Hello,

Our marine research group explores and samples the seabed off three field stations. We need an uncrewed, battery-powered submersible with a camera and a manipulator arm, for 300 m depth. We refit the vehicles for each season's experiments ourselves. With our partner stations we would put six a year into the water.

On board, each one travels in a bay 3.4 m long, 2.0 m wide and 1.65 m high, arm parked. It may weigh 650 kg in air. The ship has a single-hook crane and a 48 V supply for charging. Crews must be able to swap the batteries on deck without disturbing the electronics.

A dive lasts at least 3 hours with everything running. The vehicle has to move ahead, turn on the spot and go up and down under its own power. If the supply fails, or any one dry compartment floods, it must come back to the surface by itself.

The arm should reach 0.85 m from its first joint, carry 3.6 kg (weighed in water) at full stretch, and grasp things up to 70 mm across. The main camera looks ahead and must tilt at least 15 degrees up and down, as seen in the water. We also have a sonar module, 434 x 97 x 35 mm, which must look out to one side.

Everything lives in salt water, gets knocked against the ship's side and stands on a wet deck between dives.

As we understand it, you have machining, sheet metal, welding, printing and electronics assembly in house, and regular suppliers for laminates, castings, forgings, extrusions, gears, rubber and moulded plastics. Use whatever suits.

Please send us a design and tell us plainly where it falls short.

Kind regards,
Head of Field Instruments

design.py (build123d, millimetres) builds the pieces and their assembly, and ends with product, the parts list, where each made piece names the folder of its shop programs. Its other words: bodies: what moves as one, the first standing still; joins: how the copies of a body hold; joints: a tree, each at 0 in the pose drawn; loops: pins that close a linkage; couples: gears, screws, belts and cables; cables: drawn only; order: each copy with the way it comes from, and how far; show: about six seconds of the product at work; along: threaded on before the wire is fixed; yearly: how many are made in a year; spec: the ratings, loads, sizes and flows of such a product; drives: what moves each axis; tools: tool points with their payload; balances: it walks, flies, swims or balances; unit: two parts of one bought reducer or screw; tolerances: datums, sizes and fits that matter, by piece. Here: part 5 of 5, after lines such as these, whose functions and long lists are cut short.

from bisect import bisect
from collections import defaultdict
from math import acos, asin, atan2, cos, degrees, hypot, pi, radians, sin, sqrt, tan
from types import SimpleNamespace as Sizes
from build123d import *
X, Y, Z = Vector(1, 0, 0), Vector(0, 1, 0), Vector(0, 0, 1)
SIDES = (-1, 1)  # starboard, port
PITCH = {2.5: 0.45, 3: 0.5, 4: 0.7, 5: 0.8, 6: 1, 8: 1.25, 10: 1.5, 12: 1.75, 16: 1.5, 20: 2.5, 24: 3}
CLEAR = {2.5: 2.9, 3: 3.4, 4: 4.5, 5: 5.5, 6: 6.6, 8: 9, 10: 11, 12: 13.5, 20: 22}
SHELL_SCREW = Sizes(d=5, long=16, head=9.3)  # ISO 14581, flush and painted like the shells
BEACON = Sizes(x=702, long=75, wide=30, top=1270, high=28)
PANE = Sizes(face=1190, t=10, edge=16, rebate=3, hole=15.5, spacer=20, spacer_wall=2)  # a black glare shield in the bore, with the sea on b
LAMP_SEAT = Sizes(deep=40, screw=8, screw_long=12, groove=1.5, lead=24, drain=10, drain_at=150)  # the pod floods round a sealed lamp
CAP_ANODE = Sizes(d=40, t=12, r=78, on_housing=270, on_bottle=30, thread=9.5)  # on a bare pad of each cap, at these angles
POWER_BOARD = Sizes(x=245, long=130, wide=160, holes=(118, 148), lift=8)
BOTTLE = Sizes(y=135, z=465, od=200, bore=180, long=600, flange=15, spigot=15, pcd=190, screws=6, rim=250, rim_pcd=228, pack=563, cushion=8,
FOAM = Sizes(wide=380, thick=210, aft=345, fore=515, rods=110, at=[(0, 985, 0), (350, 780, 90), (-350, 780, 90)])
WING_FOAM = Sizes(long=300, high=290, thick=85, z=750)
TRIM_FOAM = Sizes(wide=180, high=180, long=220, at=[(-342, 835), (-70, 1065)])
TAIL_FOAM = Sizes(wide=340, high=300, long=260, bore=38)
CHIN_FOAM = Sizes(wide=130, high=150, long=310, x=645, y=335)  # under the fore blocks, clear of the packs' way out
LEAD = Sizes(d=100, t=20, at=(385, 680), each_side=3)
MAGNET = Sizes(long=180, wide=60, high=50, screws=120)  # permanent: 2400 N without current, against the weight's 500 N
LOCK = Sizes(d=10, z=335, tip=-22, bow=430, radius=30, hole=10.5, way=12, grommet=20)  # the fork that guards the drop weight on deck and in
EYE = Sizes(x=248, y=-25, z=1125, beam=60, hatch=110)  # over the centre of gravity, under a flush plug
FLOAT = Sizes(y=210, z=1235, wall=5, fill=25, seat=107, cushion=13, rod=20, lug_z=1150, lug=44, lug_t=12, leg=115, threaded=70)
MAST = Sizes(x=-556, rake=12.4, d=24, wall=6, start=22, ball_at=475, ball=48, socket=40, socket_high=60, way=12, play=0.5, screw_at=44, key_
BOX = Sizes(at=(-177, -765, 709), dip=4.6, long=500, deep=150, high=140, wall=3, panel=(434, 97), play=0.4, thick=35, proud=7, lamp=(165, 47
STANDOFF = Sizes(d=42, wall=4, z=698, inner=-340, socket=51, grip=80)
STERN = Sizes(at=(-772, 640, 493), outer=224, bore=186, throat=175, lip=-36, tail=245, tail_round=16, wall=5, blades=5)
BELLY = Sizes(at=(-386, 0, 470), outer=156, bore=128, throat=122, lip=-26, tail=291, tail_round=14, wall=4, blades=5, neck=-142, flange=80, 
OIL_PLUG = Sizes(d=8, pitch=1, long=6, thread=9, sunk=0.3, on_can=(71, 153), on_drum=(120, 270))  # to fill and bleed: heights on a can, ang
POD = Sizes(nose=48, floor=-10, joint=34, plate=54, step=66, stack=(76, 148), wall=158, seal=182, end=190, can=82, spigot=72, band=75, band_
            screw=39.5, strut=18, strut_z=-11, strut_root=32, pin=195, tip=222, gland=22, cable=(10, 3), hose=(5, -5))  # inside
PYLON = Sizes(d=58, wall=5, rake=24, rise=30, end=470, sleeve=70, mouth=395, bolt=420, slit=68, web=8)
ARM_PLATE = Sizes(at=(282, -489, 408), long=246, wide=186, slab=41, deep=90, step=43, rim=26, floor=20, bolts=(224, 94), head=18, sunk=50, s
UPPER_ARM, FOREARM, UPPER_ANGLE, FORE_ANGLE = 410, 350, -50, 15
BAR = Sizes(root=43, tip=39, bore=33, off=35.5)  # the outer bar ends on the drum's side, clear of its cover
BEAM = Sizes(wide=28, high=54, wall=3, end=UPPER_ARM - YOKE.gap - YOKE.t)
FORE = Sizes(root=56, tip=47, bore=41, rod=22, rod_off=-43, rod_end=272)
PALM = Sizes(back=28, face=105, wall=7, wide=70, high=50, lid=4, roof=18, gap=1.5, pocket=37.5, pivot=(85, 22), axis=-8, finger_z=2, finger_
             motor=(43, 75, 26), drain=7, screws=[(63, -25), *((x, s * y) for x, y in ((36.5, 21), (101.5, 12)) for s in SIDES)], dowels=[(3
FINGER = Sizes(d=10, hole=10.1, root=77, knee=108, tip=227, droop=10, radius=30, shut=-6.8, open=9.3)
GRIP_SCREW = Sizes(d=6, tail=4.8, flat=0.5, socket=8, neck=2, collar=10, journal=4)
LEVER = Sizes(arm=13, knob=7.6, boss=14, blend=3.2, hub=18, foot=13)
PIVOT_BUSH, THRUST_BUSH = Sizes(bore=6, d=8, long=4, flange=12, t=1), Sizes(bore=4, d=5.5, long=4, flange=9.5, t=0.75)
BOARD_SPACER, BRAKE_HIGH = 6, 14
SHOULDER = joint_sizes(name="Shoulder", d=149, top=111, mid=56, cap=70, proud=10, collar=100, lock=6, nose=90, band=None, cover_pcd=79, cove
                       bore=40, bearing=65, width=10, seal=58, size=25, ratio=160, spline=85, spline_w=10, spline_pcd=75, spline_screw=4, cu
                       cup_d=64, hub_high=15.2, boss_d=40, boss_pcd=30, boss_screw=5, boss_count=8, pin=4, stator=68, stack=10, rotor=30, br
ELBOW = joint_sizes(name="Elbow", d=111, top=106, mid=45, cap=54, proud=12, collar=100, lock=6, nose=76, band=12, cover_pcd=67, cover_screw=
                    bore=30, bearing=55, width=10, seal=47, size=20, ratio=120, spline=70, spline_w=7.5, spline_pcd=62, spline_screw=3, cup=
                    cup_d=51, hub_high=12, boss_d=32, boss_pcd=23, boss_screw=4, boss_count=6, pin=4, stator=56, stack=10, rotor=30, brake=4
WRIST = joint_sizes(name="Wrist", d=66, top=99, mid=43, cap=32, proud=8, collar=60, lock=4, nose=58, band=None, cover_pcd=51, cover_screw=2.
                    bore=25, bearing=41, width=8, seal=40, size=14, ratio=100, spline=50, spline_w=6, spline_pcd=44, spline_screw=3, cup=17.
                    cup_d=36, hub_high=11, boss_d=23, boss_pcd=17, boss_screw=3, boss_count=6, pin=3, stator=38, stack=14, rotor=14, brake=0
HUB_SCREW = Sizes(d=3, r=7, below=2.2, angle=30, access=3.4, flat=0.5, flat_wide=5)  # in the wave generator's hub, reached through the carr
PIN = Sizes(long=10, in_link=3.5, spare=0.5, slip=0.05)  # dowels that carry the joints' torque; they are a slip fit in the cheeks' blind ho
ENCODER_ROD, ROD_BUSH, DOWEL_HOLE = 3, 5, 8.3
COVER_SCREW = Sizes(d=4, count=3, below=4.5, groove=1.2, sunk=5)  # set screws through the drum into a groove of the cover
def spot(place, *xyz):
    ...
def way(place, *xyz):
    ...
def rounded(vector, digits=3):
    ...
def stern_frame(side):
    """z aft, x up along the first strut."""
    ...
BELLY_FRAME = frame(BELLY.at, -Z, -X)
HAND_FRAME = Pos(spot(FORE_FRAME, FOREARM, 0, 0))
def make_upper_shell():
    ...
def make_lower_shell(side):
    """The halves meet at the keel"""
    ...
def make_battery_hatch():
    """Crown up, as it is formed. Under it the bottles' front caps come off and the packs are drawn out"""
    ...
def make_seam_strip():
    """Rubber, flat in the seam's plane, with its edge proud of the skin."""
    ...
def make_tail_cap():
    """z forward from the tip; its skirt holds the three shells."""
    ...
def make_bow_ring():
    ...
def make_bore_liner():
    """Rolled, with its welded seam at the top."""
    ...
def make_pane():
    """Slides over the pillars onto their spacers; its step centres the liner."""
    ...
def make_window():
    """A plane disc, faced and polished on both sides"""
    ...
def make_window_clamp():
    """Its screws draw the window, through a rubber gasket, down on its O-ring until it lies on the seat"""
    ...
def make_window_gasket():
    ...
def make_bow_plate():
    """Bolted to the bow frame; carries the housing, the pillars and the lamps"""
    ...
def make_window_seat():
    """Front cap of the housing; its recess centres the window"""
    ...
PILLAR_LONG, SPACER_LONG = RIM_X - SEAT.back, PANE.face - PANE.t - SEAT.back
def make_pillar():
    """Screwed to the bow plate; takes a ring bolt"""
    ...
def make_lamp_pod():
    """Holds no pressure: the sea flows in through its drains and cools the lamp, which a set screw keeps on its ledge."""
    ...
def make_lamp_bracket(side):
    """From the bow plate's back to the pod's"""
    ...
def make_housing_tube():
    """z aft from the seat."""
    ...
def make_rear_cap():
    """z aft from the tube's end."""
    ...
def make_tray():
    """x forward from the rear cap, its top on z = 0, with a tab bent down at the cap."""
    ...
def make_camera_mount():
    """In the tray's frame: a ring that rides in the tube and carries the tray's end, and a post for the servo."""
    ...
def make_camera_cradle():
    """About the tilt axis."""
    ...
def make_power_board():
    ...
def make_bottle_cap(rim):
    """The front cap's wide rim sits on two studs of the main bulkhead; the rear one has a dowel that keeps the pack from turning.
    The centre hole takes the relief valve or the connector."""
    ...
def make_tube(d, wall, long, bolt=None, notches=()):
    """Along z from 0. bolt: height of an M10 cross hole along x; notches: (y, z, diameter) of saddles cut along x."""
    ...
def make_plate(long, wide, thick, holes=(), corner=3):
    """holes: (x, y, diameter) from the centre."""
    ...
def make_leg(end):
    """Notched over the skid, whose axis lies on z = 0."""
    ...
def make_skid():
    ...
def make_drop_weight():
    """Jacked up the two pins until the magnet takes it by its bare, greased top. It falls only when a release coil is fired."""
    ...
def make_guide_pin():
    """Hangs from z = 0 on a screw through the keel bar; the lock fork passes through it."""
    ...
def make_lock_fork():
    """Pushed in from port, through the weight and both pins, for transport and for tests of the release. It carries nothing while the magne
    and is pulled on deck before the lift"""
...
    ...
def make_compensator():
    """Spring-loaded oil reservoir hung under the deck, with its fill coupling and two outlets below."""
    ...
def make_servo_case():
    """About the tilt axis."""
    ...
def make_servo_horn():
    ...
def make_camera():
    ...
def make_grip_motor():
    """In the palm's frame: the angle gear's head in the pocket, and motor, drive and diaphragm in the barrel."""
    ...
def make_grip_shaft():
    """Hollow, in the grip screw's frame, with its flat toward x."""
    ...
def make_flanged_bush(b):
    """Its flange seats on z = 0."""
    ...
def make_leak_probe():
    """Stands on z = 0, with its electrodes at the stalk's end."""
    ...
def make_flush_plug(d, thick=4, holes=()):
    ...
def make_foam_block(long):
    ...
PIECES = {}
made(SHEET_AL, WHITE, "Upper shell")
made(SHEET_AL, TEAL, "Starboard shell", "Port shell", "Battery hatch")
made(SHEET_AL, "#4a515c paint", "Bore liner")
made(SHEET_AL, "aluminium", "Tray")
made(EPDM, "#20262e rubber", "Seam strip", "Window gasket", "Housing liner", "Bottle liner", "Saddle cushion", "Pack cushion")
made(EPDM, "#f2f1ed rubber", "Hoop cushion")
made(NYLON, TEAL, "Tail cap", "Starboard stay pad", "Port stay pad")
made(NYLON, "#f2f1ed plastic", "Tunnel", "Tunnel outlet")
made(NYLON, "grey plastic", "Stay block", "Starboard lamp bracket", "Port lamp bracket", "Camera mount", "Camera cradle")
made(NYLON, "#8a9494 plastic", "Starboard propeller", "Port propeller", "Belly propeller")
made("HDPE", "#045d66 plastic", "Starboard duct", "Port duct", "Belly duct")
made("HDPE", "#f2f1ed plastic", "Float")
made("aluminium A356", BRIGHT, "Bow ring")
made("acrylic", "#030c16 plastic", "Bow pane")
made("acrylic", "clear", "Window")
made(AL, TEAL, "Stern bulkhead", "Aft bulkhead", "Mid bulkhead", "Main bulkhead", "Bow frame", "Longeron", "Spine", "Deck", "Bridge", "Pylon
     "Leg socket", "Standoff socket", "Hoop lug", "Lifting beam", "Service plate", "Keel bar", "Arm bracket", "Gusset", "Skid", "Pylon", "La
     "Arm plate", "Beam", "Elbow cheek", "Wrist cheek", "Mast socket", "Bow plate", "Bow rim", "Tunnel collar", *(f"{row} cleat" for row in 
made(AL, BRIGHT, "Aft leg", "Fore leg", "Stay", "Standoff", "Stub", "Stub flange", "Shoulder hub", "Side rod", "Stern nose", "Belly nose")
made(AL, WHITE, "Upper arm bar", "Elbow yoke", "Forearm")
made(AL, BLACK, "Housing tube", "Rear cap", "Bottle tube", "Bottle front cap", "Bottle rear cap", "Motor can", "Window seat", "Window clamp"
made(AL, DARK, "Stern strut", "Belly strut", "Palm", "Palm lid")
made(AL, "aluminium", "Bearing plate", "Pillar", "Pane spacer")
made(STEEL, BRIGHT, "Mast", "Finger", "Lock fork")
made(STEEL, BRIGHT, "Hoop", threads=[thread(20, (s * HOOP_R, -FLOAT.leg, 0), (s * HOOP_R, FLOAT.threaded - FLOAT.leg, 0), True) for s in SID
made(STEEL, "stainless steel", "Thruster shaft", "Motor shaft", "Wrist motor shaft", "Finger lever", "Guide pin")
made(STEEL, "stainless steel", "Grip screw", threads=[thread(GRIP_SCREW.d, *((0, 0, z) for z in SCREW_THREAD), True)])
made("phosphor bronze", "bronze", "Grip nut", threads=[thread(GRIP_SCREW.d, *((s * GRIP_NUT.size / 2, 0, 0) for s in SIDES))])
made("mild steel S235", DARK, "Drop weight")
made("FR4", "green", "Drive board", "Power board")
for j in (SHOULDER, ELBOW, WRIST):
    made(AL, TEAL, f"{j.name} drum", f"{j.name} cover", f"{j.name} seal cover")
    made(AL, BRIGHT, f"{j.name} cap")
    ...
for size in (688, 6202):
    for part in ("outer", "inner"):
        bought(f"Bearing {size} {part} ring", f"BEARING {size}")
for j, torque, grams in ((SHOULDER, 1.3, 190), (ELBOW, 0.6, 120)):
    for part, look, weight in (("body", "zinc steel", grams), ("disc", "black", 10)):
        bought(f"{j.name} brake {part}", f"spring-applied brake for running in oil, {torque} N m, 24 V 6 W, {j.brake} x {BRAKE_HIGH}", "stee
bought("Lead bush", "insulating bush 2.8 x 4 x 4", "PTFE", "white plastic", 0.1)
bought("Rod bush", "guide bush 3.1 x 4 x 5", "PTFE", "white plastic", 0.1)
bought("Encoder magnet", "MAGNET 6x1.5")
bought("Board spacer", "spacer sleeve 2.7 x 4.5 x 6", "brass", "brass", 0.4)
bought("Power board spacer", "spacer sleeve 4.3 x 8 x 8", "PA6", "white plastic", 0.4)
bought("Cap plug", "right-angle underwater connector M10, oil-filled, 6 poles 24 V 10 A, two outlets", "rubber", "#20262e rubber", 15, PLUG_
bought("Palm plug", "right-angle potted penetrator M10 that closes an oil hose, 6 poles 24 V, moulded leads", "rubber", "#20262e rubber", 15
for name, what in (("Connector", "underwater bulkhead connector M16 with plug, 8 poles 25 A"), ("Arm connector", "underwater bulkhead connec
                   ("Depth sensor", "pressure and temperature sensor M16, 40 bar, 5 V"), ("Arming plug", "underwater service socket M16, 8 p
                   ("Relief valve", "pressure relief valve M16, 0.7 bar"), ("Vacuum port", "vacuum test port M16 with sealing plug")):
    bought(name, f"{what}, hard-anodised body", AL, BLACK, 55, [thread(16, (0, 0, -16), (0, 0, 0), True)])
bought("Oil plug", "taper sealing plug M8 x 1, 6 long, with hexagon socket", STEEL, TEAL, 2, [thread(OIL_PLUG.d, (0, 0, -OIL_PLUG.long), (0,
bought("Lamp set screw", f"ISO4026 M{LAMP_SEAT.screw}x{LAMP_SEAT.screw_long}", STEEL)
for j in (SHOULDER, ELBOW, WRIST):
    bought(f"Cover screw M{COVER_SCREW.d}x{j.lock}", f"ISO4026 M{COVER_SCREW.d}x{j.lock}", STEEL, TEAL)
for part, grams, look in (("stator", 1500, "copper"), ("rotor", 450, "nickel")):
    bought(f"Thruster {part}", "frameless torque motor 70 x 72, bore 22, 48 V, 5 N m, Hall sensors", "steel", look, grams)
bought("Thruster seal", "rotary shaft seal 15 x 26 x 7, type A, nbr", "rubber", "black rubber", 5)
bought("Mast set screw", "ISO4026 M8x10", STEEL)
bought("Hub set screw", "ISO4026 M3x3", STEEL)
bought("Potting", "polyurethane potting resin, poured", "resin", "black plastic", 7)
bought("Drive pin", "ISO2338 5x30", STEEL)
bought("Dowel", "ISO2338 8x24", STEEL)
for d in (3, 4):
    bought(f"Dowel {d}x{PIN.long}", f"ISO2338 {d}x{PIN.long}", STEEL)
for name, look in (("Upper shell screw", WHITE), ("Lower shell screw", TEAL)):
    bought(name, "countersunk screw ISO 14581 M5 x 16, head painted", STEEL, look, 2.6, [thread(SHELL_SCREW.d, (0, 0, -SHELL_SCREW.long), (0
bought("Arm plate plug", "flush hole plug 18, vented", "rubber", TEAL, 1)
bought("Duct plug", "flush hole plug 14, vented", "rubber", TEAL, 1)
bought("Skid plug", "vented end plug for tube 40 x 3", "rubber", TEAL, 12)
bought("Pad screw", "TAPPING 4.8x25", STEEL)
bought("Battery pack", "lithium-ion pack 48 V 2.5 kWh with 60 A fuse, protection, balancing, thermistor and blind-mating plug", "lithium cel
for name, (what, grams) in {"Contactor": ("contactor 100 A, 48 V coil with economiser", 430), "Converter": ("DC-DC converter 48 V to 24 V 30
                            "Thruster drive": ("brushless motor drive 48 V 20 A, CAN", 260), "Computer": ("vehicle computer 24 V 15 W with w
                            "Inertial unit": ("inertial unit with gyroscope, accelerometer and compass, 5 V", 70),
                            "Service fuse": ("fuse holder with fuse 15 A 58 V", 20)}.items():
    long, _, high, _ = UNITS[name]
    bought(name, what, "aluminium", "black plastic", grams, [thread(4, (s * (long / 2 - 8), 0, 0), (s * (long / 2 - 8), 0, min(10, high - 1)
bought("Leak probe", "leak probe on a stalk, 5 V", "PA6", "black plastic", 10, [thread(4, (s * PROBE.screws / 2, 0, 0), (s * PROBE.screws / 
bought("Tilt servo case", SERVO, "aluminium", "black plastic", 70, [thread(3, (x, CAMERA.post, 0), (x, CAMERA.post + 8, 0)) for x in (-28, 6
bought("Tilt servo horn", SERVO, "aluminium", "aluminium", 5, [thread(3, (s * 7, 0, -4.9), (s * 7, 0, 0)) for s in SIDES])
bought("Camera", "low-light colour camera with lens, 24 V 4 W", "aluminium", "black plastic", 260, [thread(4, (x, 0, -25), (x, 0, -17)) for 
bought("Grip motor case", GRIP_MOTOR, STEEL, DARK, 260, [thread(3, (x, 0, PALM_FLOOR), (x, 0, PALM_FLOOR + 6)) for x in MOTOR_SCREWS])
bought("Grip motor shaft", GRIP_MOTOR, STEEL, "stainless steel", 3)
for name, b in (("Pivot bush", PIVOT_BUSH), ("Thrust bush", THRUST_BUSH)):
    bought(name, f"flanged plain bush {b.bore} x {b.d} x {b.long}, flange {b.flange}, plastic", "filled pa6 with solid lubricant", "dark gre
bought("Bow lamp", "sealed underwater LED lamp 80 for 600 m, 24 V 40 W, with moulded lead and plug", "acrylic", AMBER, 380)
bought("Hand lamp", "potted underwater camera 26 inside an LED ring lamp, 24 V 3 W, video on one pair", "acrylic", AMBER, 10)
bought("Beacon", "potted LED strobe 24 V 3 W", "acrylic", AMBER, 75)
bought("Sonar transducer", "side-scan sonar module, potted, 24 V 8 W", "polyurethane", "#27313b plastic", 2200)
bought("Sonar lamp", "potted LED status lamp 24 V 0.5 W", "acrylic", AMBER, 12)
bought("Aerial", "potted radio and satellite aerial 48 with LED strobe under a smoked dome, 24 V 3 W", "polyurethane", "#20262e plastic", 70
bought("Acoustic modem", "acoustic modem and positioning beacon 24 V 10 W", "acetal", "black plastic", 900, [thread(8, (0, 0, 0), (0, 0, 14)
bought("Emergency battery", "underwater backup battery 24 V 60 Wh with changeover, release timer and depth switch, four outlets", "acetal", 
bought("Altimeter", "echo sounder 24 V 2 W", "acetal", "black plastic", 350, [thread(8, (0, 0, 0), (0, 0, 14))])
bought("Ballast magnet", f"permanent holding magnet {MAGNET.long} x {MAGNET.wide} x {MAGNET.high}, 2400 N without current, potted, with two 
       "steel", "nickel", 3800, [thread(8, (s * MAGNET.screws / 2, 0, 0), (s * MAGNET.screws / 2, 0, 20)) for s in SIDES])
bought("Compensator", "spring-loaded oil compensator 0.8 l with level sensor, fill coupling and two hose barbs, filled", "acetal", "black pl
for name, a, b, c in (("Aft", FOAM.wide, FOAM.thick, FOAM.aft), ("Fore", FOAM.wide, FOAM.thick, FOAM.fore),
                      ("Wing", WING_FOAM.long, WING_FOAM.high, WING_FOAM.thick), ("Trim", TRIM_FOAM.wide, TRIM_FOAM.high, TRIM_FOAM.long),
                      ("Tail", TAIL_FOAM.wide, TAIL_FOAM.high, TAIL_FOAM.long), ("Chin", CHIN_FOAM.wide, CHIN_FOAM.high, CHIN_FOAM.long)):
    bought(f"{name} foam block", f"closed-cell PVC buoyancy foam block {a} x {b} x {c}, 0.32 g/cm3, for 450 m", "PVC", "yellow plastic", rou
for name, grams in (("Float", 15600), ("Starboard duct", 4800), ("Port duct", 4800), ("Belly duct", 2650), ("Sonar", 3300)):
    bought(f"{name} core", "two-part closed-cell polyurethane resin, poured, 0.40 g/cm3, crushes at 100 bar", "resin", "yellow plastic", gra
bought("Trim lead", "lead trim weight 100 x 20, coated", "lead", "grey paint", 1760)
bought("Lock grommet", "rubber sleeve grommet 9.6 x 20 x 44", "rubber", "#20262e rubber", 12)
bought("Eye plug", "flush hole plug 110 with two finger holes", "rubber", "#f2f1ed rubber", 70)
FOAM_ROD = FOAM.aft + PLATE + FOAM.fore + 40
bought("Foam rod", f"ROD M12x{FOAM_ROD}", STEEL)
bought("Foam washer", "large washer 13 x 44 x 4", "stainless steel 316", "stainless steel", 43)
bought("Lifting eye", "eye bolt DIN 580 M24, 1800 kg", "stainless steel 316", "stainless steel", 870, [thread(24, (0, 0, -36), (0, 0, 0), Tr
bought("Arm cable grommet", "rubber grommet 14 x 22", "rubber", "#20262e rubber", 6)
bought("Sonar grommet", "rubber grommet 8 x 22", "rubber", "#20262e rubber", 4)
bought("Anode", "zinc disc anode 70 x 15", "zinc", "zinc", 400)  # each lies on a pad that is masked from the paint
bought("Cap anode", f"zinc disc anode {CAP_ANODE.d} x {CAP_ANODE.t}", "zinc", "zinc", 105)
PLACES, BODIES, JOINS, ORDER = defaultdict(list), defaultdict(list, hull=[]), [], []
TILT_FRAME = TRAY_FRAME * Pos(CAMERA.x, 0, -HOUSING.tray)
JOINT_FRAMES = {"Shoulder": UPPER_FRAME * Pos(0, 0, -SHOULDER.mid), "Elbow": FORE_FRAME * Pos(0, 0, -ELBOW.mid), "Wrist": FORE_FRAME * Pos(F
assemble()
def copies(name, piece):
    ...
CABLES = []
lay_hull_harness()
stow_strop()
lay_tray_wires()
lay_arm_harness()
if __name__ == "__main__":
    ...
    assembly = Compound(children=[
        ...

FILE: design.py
        *copies("Pack cushion", make_ring(156, 174, BOTTLE.cushion)),  # Pack cushion
        *copies("Bottle front cap", make_bottle_cap(BOTTLE.rim)),  # Bottle front cap
        *copies("Bottle rear cap", make_bottle_cap(BOTTLE.od)),  # Bottle rear cap
        *copies("Camera mount", make_camera_mount()),  # Camera mount
        *copies("Camera cradle", make_camera_cradle()),  # Camera cradle
        *copies("Tray", make_tray()),  # Tray
        *copies("Power board", make_power_board()),  # Power board
        *copies("Rear cap", make_rear_cap()),  # Rear cap
        *copies("Housing tube", make_housing_tube()),  # Housing tube
        *copies("Window seat", make_window_seat()),  # Window seat
        *copies("Starboard lamp bracket", make_lamp_bracket(-1)),  # Starboard lamp bracket
        *copies("Port lamp bracket", make_lamp_bracket(1)),  # Port lamp bracket
        *copies("Window", make_window()),  # Window
        *copies("Window gasket", make_window_gasket()),  # Window gasket
        *copies("Window clamp", make_window_clamp()),  # Window clamp
        *copies("Bow plate", make_bow_plate()),  # Bow plate
        *copies("Bow pane", make_pane()),  # Bow pane
        *copies("Pane spacer", make_tube(PANE.spacer, PANE.spacer_wall, SPACER_LONG)),  # Pane spacer
        *copies("Pillar", make_pillar()),  # Pillar
        *copies("Bore liner", make_bore_liner()),  # Bore liner
        *copies("Thruster shaft", make_thruster_shaft()),  # Thruster shaft
        *copies("Motor can", make_can()),  # Motor can
        *copies("Bearing plate", make_bearing_plate()),  # Bearing plate
        *copies("Belly nose", make_nose(True)),  # Belly nose
        *copies("Belly strut", make_strut(BELLY)),  # Belly strut
        *copies("Belly propeller", make_propeller(BELLY, 1)),  # Belly propeller
        *copies("Belly duct", make_duct(BELLY)),  # Belly duct
        *copies("Starboard shell", make_lower_shell(-1)),  # Starboard shell
        *copies("Port shell", make_lower_shell(1)),  # Port shell
        *copies("Battery hatch", make_battery_hatch()),  # Battery hatch
        *copies("Skid", make_skid()),  # Skid
        *copies("Aft leg", make_leg("aft")),  # Aft leg
        *copies("Fore leg", make_leg("fore")),  # Fore leg
        *copies("Stay", make_stay()),  # Stay
        *copies("Starboard stay pad", make_stay_pad(-1)),  # Starboard stay pad
        *copies("Stern nose", make_nose(False)),  # Stern nose
        *copies("Pylon", make_tube(PYLON.d, PYLON.wall, PYLON.end - PYLON_ROOT, PYLON.bolt - PYLON_ROOT)),  # Pylon
        *copies("Stern strut", make_strut(STERN)),  # Stern strut
        *copies("Starboard propeller", make_propeller(STERN, 1)),  # Starboard propeller
        *copies("Starboard duct", make_duct(STERN, -1)),  # Starboard duct
        *copies("Lamp pod", make_lamp_pod()),  # Lamp pod
        *copies("Port stay pad", make_stay_pad(1)),  # Port stay pad
        *copies("Port propeller", make_propeller(STERN, -1)),  # Port propeller
        *copies("Port duct", make_duct(STERN, 1)),  # Port duct
        *copies("Sonar box", make_sonar_box()),  # Sonar box
        *copies("Box end", make_plate(BOX.deep, BOX.high, BOX.wall, corner=1)),  # Box end
        *copies("Standoff", make_tube(STANDOFF.d, STANDOFF.wall, STANDOFF_LONG, STANDOFF_LONG - STANDOFF.grip / 2)),  # Standoff
        *copies("Elbow drum", make_drum(ELBOW)),  # Elbow drum
        *copies("Forearm", make_link(FORE, FOREARM, ELBOW.d, WRIST.d)),  # Forearm
        *copies("Side rod", make_side_rod()),  # Side rod
        *copies("Wrist drum", make_drum(WRIST)),  # Wrist drum
        *copies("Elbow output shaft", make_output_shaft(ELBOW)),  # Elbow output shaft
        *copies("Elbow encoder rod", make_tube(ENCODER_ROD, 0, rod_long(ELBOW))),  # Elbow encoder rod
        *copies("Elbow clamp disc", make_clamp_disc(ELBOW)),  # Elbow clamp disc
        *copies("Elbow seal cover", make_seal_cover(ELBOW)),  # Elbow seal cover
        *copies("Motor shaft", make_motor_shaft(ELBOW)),  # Motor shaft
        *copies("Elbow carrier", make_carrier(ELBOW)),  # Elbow carrier
        *copies("Elbow end plate", make_end_plate(ELBOW)),  # Elbow end plate
        *copies("Drive board", make_drive_board()),  # Drive board
        *copies("Elbow cover", make_cover(ELBOW)),  # Elbow cover
        *copies("Elbow cap", make_cap(ELBOW)),  # Elbow cap
        *copies("Wrist output shaft", make_output_shaft(WRIST)),  # Wrist output shaft
        *copies("Wrist encoder rod", make_tube(ENCODER_ROD, 0, rod_long(WRIST))),  # Wrist encoder rod
        *copies("Wrist clamp disc", make_clamp_disc(WRIST)),  # Wrist clamp disc
        *copies("Wrist seal cover", make_seal_cover(WRIST)),  # Wrist seal cover
        *copies("Wrist motor shaft", make_motor_shaft(WRIST)),  # Wrist motor shaft
        *copies("Wrist carrier", make_carrier(WRIST)),  # Wrist carrier
        *copies("Wrist end plate", make_end_plate(WRIST)),  # Wrist end plate
        *copies("Wrist cover", make_cover(WRIST)),  # Wrist cover
        *copies("Wrist cap", make_cap(WRIST)),  # Wrist cap
        *copies("Grip screw", make_grip_screw()),  # Grip screw
        *copies("Grip nut", make_grip_nut()),  # Grip nut
        *copies("Finger lever", make_lever()),  # Finger lever
        *copies("Palm lid", make_palm_lid()),  # Palm lid
        *copies("Palm", make_palm()),  # Palm
        *copies("Wrist cheek", make_wrist_cheek()),  # Wrist cheek
        *copies("Finger", make_finger()),  # Finger
        *copies("Shoulder drum", make_drum(SHOULDER)),  # Shoulder drum
        *copies("Beam", make_beam()),  # Beam
        *copies("Upper arm bar", make_link(BAR, BEAM.end, SHOULDER.d)),  # Upper arm bar
        *copies("Elbow yoke", make_yoke()),  # Elbow yoke
        *copies("Elbow cheek", make_elbow_cheek()),  # Elbow cheek
        *copies("Shoulder output shaft", make_output_shaft(SHOULDER)),  # Shoulder output shaft
        *copies("Shoulder encoder rod", make_tube(ENCODER_ROD, 0, rod_long(SHOULDER))),  # Shoulder encoder rod
        *copies("Shoulder clamp disc", make_clamp_disc(SHOULDER)),  # Shoulder clamp disc
        *copies("Shoulder seal cover", make_seal_cover(SHOULDER)),  # Shoulder seal cover
        *copies("Shoulder carrier", make_carrier(SHOULDER)),  # Shoulder carrier
        *copies("Shoulder end plate", make_end_plate(SHOULDER)),  # Shoulder end plate
        *copies("Shoulder cover", make_cover(SHOULDER)),  # Shoulder cover
        *copies("Shoulder cap", make_cap(SHOULDER)),  # Shoulder cap
        *copies("Shoulder hub", make_shoulder_hub()),  # Shoulder hub
        *copies("Arm plate", make_arm_plate()),  # Arm plate
        *copies("Stub", make_stub()),  # Stub
        *copies("Stub flange", make_stub_flange()),  # Stub flange
        *copies("Saddle cushion", make_cushion(100)),  # Saddle cushion
        *copies("Float", make_float()),  # Float
        *copies("Hoop", make_hoop()),  # Hoop
        *copies("Hoop cushion", make_cushion(180)),  # Hoop cushion
        *copies("Seam strip", make_seam_strip()),  # Seam strip
        *copies("Upper shell", make_upper_shell()),  # Upper shell
        *copies("Bow ring", make_bow_ring()),  # Bow ring
        *copies("Tail cap", make_tail_cap()),  # Tail cap
        *copies("Mast", make_tube(MAST.d, MAST.wall, MAST_LONG)),  # Mast
        *copies("Drop weight", make_drop_weight()),  # Drop weight
        *copies("Anode", make_ring(11, 70, 15, 2)),  # Anode
        *copies("Cap anode", make_ring(CLEAR[6], CAP_ANODE.d, CAP_ANODE.t, 1)),  # Cap anode
        *copies("Screw M10x40", make_screw(10, 40)),  # Screw M10x40
        *copies("Nut M10", make_nut(10)),  # Nut M10
        *copies("Lifting eye", make_eye_bolt()),  # Lifting eye
        *copies("Arming plug", make_connector()),  # Arming plug
        *copies("Compensator", make_compensator()),  # Compensator
        *copies("Screw M8x20", make_screw(8, 20)),  # Screw M8x20
        *copies("Acoustic modem", make_sonde(70, 110)),  # Acoustic modem
        *copies("Emergency battery", make_sonde(70, 110)),  # Emergency battery
        *copies("Altimeter", make_sonde(50, 115)),  # Altimeter
        *copies("Screw M8x50", make_screw(8, 50)),  # Screw M8x50
        *copies("Ballast magnet", make_block(MAGNET.long, MAGNET.wide, MAGNET.high, [s * MAGNET.screws / 2 for s in SIDES], 8)),  # Ballast magnet
        *copies("Guide pin", make_guide_pin()),  # Guide pin
        *copies("Lock fork", make_lock_fork()),  # Lock fork
        *copies("Lock grommet", make_round([(LOCK.d / 2 - 0.2, -22), (LOCK.grommet / 2 + 0.1, -22), (LOCK.grommet / 2 + 0.1, 22), (LOCK.d / 2 - 0.2, 22)])),  # Lock grommet
        *copies("Washer M10", make_ring(*WASHERS[10])),  # Washer M10
        *copies("Screw M10x70", make_screw(10, 70)),  # Screw M10x70
        *copies("Battery pack", make_pack()),  # Battery pack
        *copies("O-ring 176x3", make_o_ring(176, 3)),  # O-ring 176x3
        *copies("Relief valve", make_connector()),  # Relief valve
        *copies("Screw M5x30", make_screw(5, 30)),  # Screw M5x30
        *copies("Dowel", make_tube(8, 0, 24)),  # Dowel
        *copies("Dowel 3x10", make_tube(3, 0, PIN.long)),  # Dowel 3x10
        *copies("Dowel 4x10", make_tube(4, 0, PIN.long)),  # Dowel 4x10
        *copies("Connector", make_connector()),  # Connector
        *copies("Arm connector", make_arm_connector()),  # Arm connector
        *copies("Aft foam block", make_foam_block(FOAM.aft)),  # Aft foam block
        *copies("Fore foam block", make_foam_block(FOAM.fore)),  # Fore foam block
        *copies("Foam rod", make_round([(0, -FOAM_ROD), (6, -FOAM_ROD), (6, 0), (0, 0)], 0.6)),  # Foam rod
        *copies("Foam washer", make_ring(13, 44, 4)),  # Foam washer
        *copies("Nut M12", make_nut(12)),  # Nut M12
        *copies("Wing foam block", make_plate(WING_FOAM.long, WING_FOAM.high, WING_FOAM.thick, corner=15)),  # Wing foam block
        *copies("Trim lead", make_ring(CLEAR[10], LEAD.d, LEAD.t, 2)),  # Trim lead
        *copies("Screw M10x140", make_screw(10, 140)),  # Screw M10x140
        *copies("Tilt servo case", make_servo_case()),  # Tilt servo case
        *copies("Tilt servo horn", make_servo_horn()),  # Tilt servo horn
        *copies("Screw M3x12", make_screw(3, 12)),  # Screw M3x12
        *copies("Screw M3x8", make_screw(3, 8)),  # Screw M3x8
        *copies("Camera", make_camera()),  # Camera
        *copies("Screw M4x12", make_screw(4, 12)),  # Screw M4x12
        *copies("Contactor", make_unit("Contactor")),  # Contactor
        *copies("Screw M4x10", make_screw(4, 10)),  # Screw M4x10
        *copies("Converter", make_unit("Converter")),  # Converter
        *copies("Thruster drive", make_unit("Thruster drive")),  # Thruster drive
        *copies("Computer", make_unit("Computer")),  # Computer
        *copies("Inertial unit", make_unit("Inertial unit")),  # Inertial unit
        *copies("Leak probe", make_leak_probe()),  # Leak probe
        *copies("Vacuum port", make_connector()),  # Vacuum port
        *copies("Service fuse", make_unit("Service fuse")),  # Service fuse
        *copies("Power board spacer", make_ring(4.3, 8, POWER_BOARD.lift)),  # Power board spacer
        *copies("Screw M4x20", make_screw(4, 20)),  # Screw M4x20
        *copies("Nut M4", make_nut(4)),  # Nut M4
        *copies("Nut M6", make_nut(6)),  # Nut M6
        *copies("Screw M6x25", make_screw(6, 25)),  # Screw M6x25
        *copies("O-ring 256x3", make_o_ring(256, 3)),  # O-ring 256x3
        *copies("Depth sensor", make_connector()),  # Depth sensor
        *copies("Screw M6x14", make_screw(6, 14)),  # Screw M6x14
        *copies("O-ring 264x2", make_o_ring(264, 2)),  # O-ring 264x2
        *copies("Screw M6x35", make_screw(6, 35)),  # Screw M6x35
        *copies("Screw M12x35", make_screw(12, 35)),  # Screw M12x35
        *copies("Washer M8", make_ring(*WASHERS[8])),  # Washer M8
        *copies("Screw M8x30", make_screw(8, 30)),  # Screw M8x30
        *copies("O-ring 220x5", make_o_ring(220, 5)),  # O-ring 220x5
        *copies("Thruster rotor", make_ring(POD.rotor, 39, POD.stack[1] - POD.stack[0])),  # Thruster rotor
        *copies("Bearing 6202 outer ring", make_ring(21.8, 35, 11, 0.5)),  # Bearing 6202 outer ring
        *copies("Bearing 6202 inner ring", make_ring(15, 21.4, 11, 0.5)),  # Bearing 6202 inner ring
        *copies("Thruster stator", make_stator(POD.stator, 40, POD.stack[1] - POD.stack[0], 6)),  # Thruster stator
        *copies("Thruster seal", make_shaft_seal(15, 26)),  # Thruster seal
        *copies("Potting", make_potting()),  # Potting
        *copies("O-ring 68x2.5", make_o_ring(68, 2.5)),  # O-ring 68x2.5
        *copies("Countersunk screw M4x12", make_screw(4, 12, sunk=True)),  # Countersunk screw M4x12
        *copies("Drive pin", make_tube(5, 0, 30)),  # Drive pin
        *copies("Washer M6", make_ring(*WASHERS[6])),  # Washer M6
        *copies("Screw M6x16", make_screw(6, 16)),  # Screw M6x16
        *copies("Belly duct core", make_duct_core(BELLY)),  # Belly duct core
        *copies("Duct plug", make_flush_plug(14)),  # Duct plug
        *copies("Arm plate plug", make_flush_plug(ARM_PLATE.head)),  # Arm plate plug
        *copies("Skid plug", make_skid_plug()),  # Skid plug
        *copies("Starboard duct core", make_duct_core(STERN, -1)),  # Starboard duct core
        *copies("Screw M10x85", make_screw(10, 85)),  # Screw M10x85
        *copies("Pad screw", make_round([(0, -25), (2.4, -21), (2.4, 0), (4.55, 0), (4.55, 2.3), (3, 3.9), (0, 3.9)])),  # Pad screw
        *copies("Bow lamp", make_bow_lamp()),  # Bow lamp
        *copies("Screw M6x20", make_screw(6, 20)),  # Screw M6x20
        *copies("Port duct core", make_duct_core(STERN, 1)),  # Port duct core
        *copies("Sonar core", make_sonar_core()),  # Sonar core
        *copies("Sonar grommet", make_round([(4.2, -6), (14, -6), (14, -BOX.wall), (11.1, -BOX.wall), (11.1, 4), (4.2, 4)])),  # Sonar grommet
        *copies("Sonar transducer", make_block(*BOX.panel, BOX.thick, corner=4)),  # Sonar transducer
        *copies("Sonar lamp", make_block(38, 22, 12, corner=1)),  # Sonar lamp
        *copies("Screw M10x75", make_screw(10, 75)),  # Screw M10x75
        *copies("Tail foam block", make_plate(TAIL_FOAM.wide, TAIL_FOAM.high, TAIL_FOAM.long, [(0, 0, TAIL_FOAM.bore)], 15)),  # Tail foam block
        *copies("Trim foam block", make_plate(TRIM_FOAM.wide, TRIM_FOAM.high, TRIM_FOAM.long, corner=15)),  # Trim foam block
        *copies("Chin foam block", make_plate(CHIN_FOAM.wide, CHIN_FOAM.high, CHIN_FOAM.long, corner=15)),  # Chin foam block
        *copies("Elbow bearing outer ring", make_ring((ELBOW.bore + ELBOW.bearing) / 2 + 0.1, ELBOW.bearing, ELBOW.width, 0.3)),  # Elbow bearing outer ring
        *copies("Elbow bearing inner ring", make_ring(ELBOW.bore, (ELBOW.bore + ELBOW.bearing) / 2 - 0.1, ELBOW.width, 0.3)),  # Elbow bearing inner ring
        *copies("O-ring 55.5x1.5", make_o_ring(55.5, 1.5)),  # O-ring 55.5x1.5
        *copies("Elbow seal", make_shaft_seal(ELBOW.land, ELBOW.seal)),  # Elbow seal
        *copies("Countersunk screw M3x16", make_screw(3, 16, sunk=True)),  # Countersunk screw M3x16
        *copies("Elbow flexspline", make_flexspline(ELBOW)),  # Elbow flexspline
        *copies("Elbow circular spline", make_circular_spline(ELBOW)),  # Elbow circular spline
        *copies("Elbow rotor", make_ring(ELBOW.rotor, gap_of(ELBOW), ELBOW.stack)),  # Elbow rotor
        *copies("Bearing 688 outer ring", make_ring(11, 16, 5, 0.3)),  # Bearing 688 outer ring
        *copies("Bearing 688 inner ring", make_ring(8, 10.6, 5, 0.3)),  # Bearing 688 inner ring
        *copies("Elbow stator", make_stator(ELBOW.stator, gap_of(ELBOW) + 1, ELBOW.stack, 3)),  # Elbow stator
        *copies("Lead bush", make_ring(2.8, 4.04, 4)),  # Lead bush
        *copies("Elbow wave generator", make_wave_generator(ELBOW)),  # Elbow wave generator
        *copies("Hub set screw", make_set_screw(HUB_SCREW.d, 3)),  # Hub set screw
        *copies("Oil plug", make_set_screw(OIL_PLUG.d, OIL_PLUG.long)),  # Oil plug
        *copies("Lamp set screw", make_set_screw(LAMP_SEAT.screw, LAMP_SEAT.screw_long)),  # Lamp set screw
        *copies("Cover screw M4x6", make_set_screw(COVER_SCREW.d, ELBOW.lock)),  # Cover screw M4x6
        *copies("Cover screw M4x4", make_set_screw(COVER_SCREW.d, WRIST.lock)),  # Cover screw M4x4
        *copies("Screw M3x50", make_screw(3, 50)),  # Screw M3x50

        *copies("Screw M3x55", make_screw(3, 55)),  # Screw M3x55
        *copies("Elbow brake body", make_brake_body(ELBOW)),  # Elbow brake body
        *copies("Elbow brake disc", make_ring(8.03, 29, 3.4)),  # Elbow brake disc
        *copies("Rod bush", make_ring(ENCODER_ROD + 0.1, 4.04, ROD_BUSH)),  # Rod bush
        *copies("Encoder magnet", make_tube(6, 0, 1.5)),  # Encoder magnet
        *copies("Board spacer", make_ring(2.7, 4.5, BOARD_SPACER)),  # Board spacer
        *copies("Screw M2.5x25", make_screw(2.5, 25)),  # Screw M2.5x25
        *copies("O-ring 94.5x1.5", make_o_ring(94.5, 1.5)),  # O-ring 94.5x1.5
        *copies("Cap plug", make_cap_plug()),  # Cap plug
        *copies("Wrist bearing outer ring", make_ring((WRIST.bore + WRIST.bearing) / 2 + 0.1, WRIST.bearing, WRIST.width, 0.3)),  # Wrist bearing outer ring
        *copies("Wrist bearing inner ring", make_ring(WRIST.bore, (WRIST.bore + WRIST.bearing) / 2 - 0.1, WRIST.width, 0.3)),  # Wrist bearing inner ring
        *copies("O-ring 41.5x1.5", make_o_ring(41.5, 1.5)),  # O-ring 41.5x1.5
        *copies("Wrist seal", make_shaft_seal(WRIST.land, WRIST.seal)),  # Wrist seal
        *copies("Countersunk screw M2.5x16", make_screw(2.5, 16, sunk=True)),  # Countersunk screw M2.5x16
        *copies("Wrist flexspline", make_flexspline(WRIST)),  # Wrist flexspline
        *copies("Wrist circular spline", make_circular_spline(WRIST)),  # Wrist circular spline
        *copies("Wrist rotor", make_ring(WRIST.rotor, gap_of(WRIST), WRIST.stack)),  # Wrist rotor
        *copies("Wrist stator", make_stator(WRIST.stator, gap_of(WRIST) + 1, WRIST.stack, 3)),  # Wrist stator
        *copies("Wrist wave generator", make_wave_generator(WRIST)),  # Wrist wave generator
        *copies("Screw M2.5x12", make_screw(2.5, 12)),  # Screw M2.5x12
        *copies("O-ring 54.5x1.5", make_o_ring(54.5, 1.5)),  # O-ring 54.5x1.5
        *copies("Grip motor case", make_grip_motor()),  # Grip motor case
        *copies("Grip motor shaft", make_grip_shaft()),  # Grip motor shaft
        *copies("Mast set screw", make_set_screw(8, 10)),  # Mast set screw
        *copies("Thrust bush", make_flanged_bush(THRUST_BUSH)),  # Thrust bush
        *copies("Pivot bush", make_flanged_bush(PIVOT_BUSH)),  # Pivot bush
        *copies("Palm plug", make_cap_plug()),  # Palm plug
        *copies("Hand lamp", make_lamp(26, 8, 15.9, 6)),  # Hand lamp
        *copies("Screw M3x10", make_screw(3, 10)),  # Screw M3x10
        *copies("Shoulder bearing outer ring", make_ring((SHOULDER.bore + SHOULDER.bearing) / 2 + 0.1, SHOULDER.bearing, SHOULDER.width, 0.3)),  # Shoulder bearing outer ring
        *copies("Shoulder bearing inner ring", make_ring(SHOULDER.bore, (SHOULDER.bore + SHOULDER.bearing) / 2 - 0.1, SHOULDER.width, 0.3)),  # Shoulder bearing inner ring
        *copies("O-ring 65.5x1.5", make_o_ring(65.5, 1.5)),  # O-ring 65.5x1.5
        *copies("Shoulder seal", make_shaft_seal(SHOULDER.land, SHOULDER.seal)),  # Shoulder seal
        *copies("Shoulder flexspline", make_flexspline(SHOULDER)),  # Shoulder flexspline
        *copies("Screw M5x12", make_screw(5, 12)),  # Screw M5x12
        *copies("Shoulder circular spline", make_circular_spline(SHOULDER)),  # Shoulder circular spline
        *copies("Shoulder rotor", make_ring(SHOULDER.rotor, gap_of(SHOULDER), SHOULDER.stack)),  # Shoulder rotor
        *copies("Shoulder stator", make_stator(SHOULDER.stator, gap_of(SHOULDER) + 1, SHOULDER.stack, 3)),  # Shoulder stator
        *copies("Shoulder wave generator", make_wave_generator(SHOULDER)),  # Shoulder wave generator
        *copies("Screw M4x55", make_screw(4, 55)),  # Screw M4x55
        *copies("Shoulder brake body", make_brake_body(SHOULDER)),  # Shoulder brake body
        *copies("Shoulder brake disc", make_ring(8.03, 29, 3.4)),  # Shoulder brake disc
        *copies("Countersunk screw M4x16", make_screw(4, 16, sunk=True)),  # Countersunk screw M4x16
        *copies("Screw M10x30", make_screw(10, 30)),  # Screw M10x30
        *copies("Screw M10x60", make_screw(10, 60)),  # Screw M10x60
        *copies("Screw M8x25", make_screw(8, 25)),  # Screw M8x25
        *copies("Screw M8x40", make_screw(8, 40)),  # Screw M8x40
        *copies("Screw M6x80", make_screw(6, 80)),  # Screw M6x80
        *copies("Screw M5x25", make_screw(5, 25)),  # Screw M5x25
        *copies("Countersunk screw M3x14", make_screw(3, 14, sunk=True)),  # Countersunk screw M3x14
        *copies("Float core", float_body(FLOAT.wall + 0.2)),  # Float core
        *copies("Nut M20", make_nut(20)),  # Nut M20
        *copies("Arm cable grommet", make_round([(7.2, -14), (11.1, -14), (11.1, 10), (7.2, 10)])),  # Arm cable grommet
        *copies("Beacon", make_block(BEACON.long, BEACON.wide, BEACON.high)),  # Beacon
        *copies("Eye plug", make_flush_plug(EYE.hatch + 0.8, 6, [(2, 56, 24, 0)])),  # Eye plug
        *copies("Upper shell screw", make_screw(SHELL_SCREW.d, SHELL_SCREW.long, True, SHELL_SCREW.head)),  # Upper shell screw
        *copies("Lower shell screw", make_screw(SHELL_SCREW.d, SHELL_SCREW.long, True, SHELL_SCREW.head)),  # Lower shell screw
        *copies("Ring bolt", make_screw(10, 100)),  # Ring bolt
        *copies("Screw M10x55", make_screw(10, 55)),  # Screw M10x55
        *copies("Aerial", make_aerial()),  # Aerial
    ])


def hinge(name, on, moves, at, axis, **more):
    return {"name": name, "type": "hinge", "on": on, "moves": moves, "at": rounded(at), "axis": rounded(axis), **more}


ARM_AT = {name: spot(place, 0, 0, j.mid) for (name, place), j in zip(JOINT_FRAMES.items(), (SHOULDER, ELBOW, WRIST))}
# N m, and the drives' limit in rpm. In water the rated torque is reached first: 200 N at 400 rpm for each stern thruster, 120 N at 850 rpm for the belly one,
# of which its tunnel leaves about 95 N
THRUSTERS = (("belly", BELLY_FRAME, 3, 1500), ("starboard", stern_frame(-1), 5, 1200), ("port", stern_frame(1), 5, 1200))
GRIP_AT, NUT_AT = [spot(HAND_FRAME, x, y, 0) for x, y in PIVOTS], spot(HAND_FRAME, PALM.pivot[0], 0, PALM.axis)
GRIP_LEAD = PITCH[GRIP_SCREW.d] / 360  # mm a degree

product = {
    "name": "Deep-sea exploration submersible",
    "yearly": 6,
    "pieces": PIECES,
    "bodies": dict(BODIES),
    "joins": JOINS,  # every screw and nut also goes in with threadlocker, and the grip screw with marine grease
    "joints": [
        hinge("shoulder", "hull", "upper arm", ARM_AT["Shoulder"], Y, range=[-145, 5]),
        hinge("elbow", "upper arm", "forearm", ARM_AT["Elbow"], Y, range=[-58, 82]),
        hinge("wrist", "forearm", "hand", ARM_AT["Wrist"], Y, range=[-90 - FORE_ANGLE, 90 - FORE_ANGLE]),
        hinge("grip", "hand", "grip screw", NUT_AT, -X, range=[round(travel / GRIP_LEAD) for travel in NUT_TRAVEL]),
        {"name": "grip nut", "type": "slide", "on": "hand", "moves": "grip nut", "at": rounded(NUT_AT), "axis": rounded(X), "range": NUT_TRAVEL},
        hinge("starboard finger", "hand", "starboard finger", GRIP_AT[0], -Z),
        hinge("port finger", "hand", "port finger", GRIP_AT[1], Z),
        hinge("shoulder rotor", "upper arm", "shoulder rotor", ARM_AT["Shoulder"], Y),
        hinge("elbow rotor", "forearm", "elbow rotor", ARM_AT["Elbow"], Y),
        hinge("wrist rotor", "forearm", "wrist rotor", ARM_AT["Wrist"], Y),
        *(hinge(f"{name} propeller", "hull", f"{name} propeller", place.position, way(place, 0, 0, 1)) for name, place, _, _ in THRUSTERS),
        hinge("camera tilt", "hull", "camera", TILT_FRAME.position, Y, range=[-30, 30]),
    ],
    "couples": [
        *({"follows": f"{j.name.lower()} rotor", "drive": j.name.lower(), "ratio": sign * j.ratio, "between": [f"{j.name} wave generator-1", f"{j.name} flexspline-1"], "unit": True}
          for j, sign in ((SHOULDER, 1), (ELBOW, 1), (WRIST, -1))),
        {"follows": "grip nut", "drive": "grip", "ratio": GRIP_LEAD, "between": ["Grip nut-1", "Grip screw-1"]},
    ],
    "loops": [
        {"between": ["grip nut", body], "type": "slot", "at": rounded(NUT_AT + Y * side * (PALM.pivot[1] - LEVER.arm)), "axis": rounded(Z), "along": rounded(Y)}
        for side, body in zip(SIDES, ("starboard finger", "port finger"))
    ],
    "drives": [
        {"joint": "shoulder", "by": ["Shoulder stator-1", "Shoulder rotor-1"], "rated": 78, "peak": 110, "speed": 20, "brake": True},
        {"joint": "elbow", "by": ["Elbow stator-1", "Elbow rotor-1"], "rated": 37, "peak": 75, "speed": 25, "brake": True},
        {"joint": "wrist", "by": ["Wrist stator-1", "Wrist rotor-1"], "rated": 12, "peak": 30, "speed": 30},
        {"joint": "grip", "by": ["Grip motor case-1", "Grip motor shaft-1"], "rated": 2, "peak": 2.5, "speed": 300},
        *({"joint": f"{name} propeller", "by": [f"Thruster stator-{k}", f"Thruster rotor-{k}"], "rated": torque, "peak": 6, "speed": 6 * rpm}
          for k, (name, _, torque, rpm) in enumerate(THRUSTERS, 1)),
        {"joint": "camera tilt", "by": ["Tilt servo case-1", "Tilt servo horn-1"], "rated": 1, "peak": 1.5, "speed": 30},
    ],
    "tools": [{"on": "Palm-1", "at": rounded(spot(HAND_FRAME, FINGER.tip - 10, 0, -17)), "payload_kg": 3.6}],
    "balances": True,
    # These dowel holes are reamed with the two pieces screwed together, and the pair is marked and kept as a set
    "tolerances": {"together": [*([f"{name} clamp disc", f"{name} output shaft"] for name in JOINT_FRAMES), ["Shoulder hub", "Shoulder output shaft"], ["Palm lid", "Palm"]]},
    "cables": CABLES,
    "order": ORDER,
    "show": [
        {"move": {"starboard propeller": -720, "port propeller": 720, "belly propeller": -720, "shoulder": -85, "elbow": 50, "wrist": 30, "camera tilt": -20}, "seconds": 2},
        {"move": {"starboard propeller": -1080, "port propeller": 1080, "belly propeller": -1440, "shoulder": -30, "elbow": 55, "wrist": 20, "grip": 740, "camera tilt": 25}, "seconds": 1.5},
        {"light": True, "move": {"grip": -400}, "seconds": 0.8},
        {"move": {"starboard propeller": -1800, "port propeller": 1800, "belly propeller": -720, "shoulder": -5, "elbow": -40, "wrist": -30, "camera tilt": 0}, "seconds": 2},
    ],
    "spec": {"grams": 540000, "volts": 48},
}
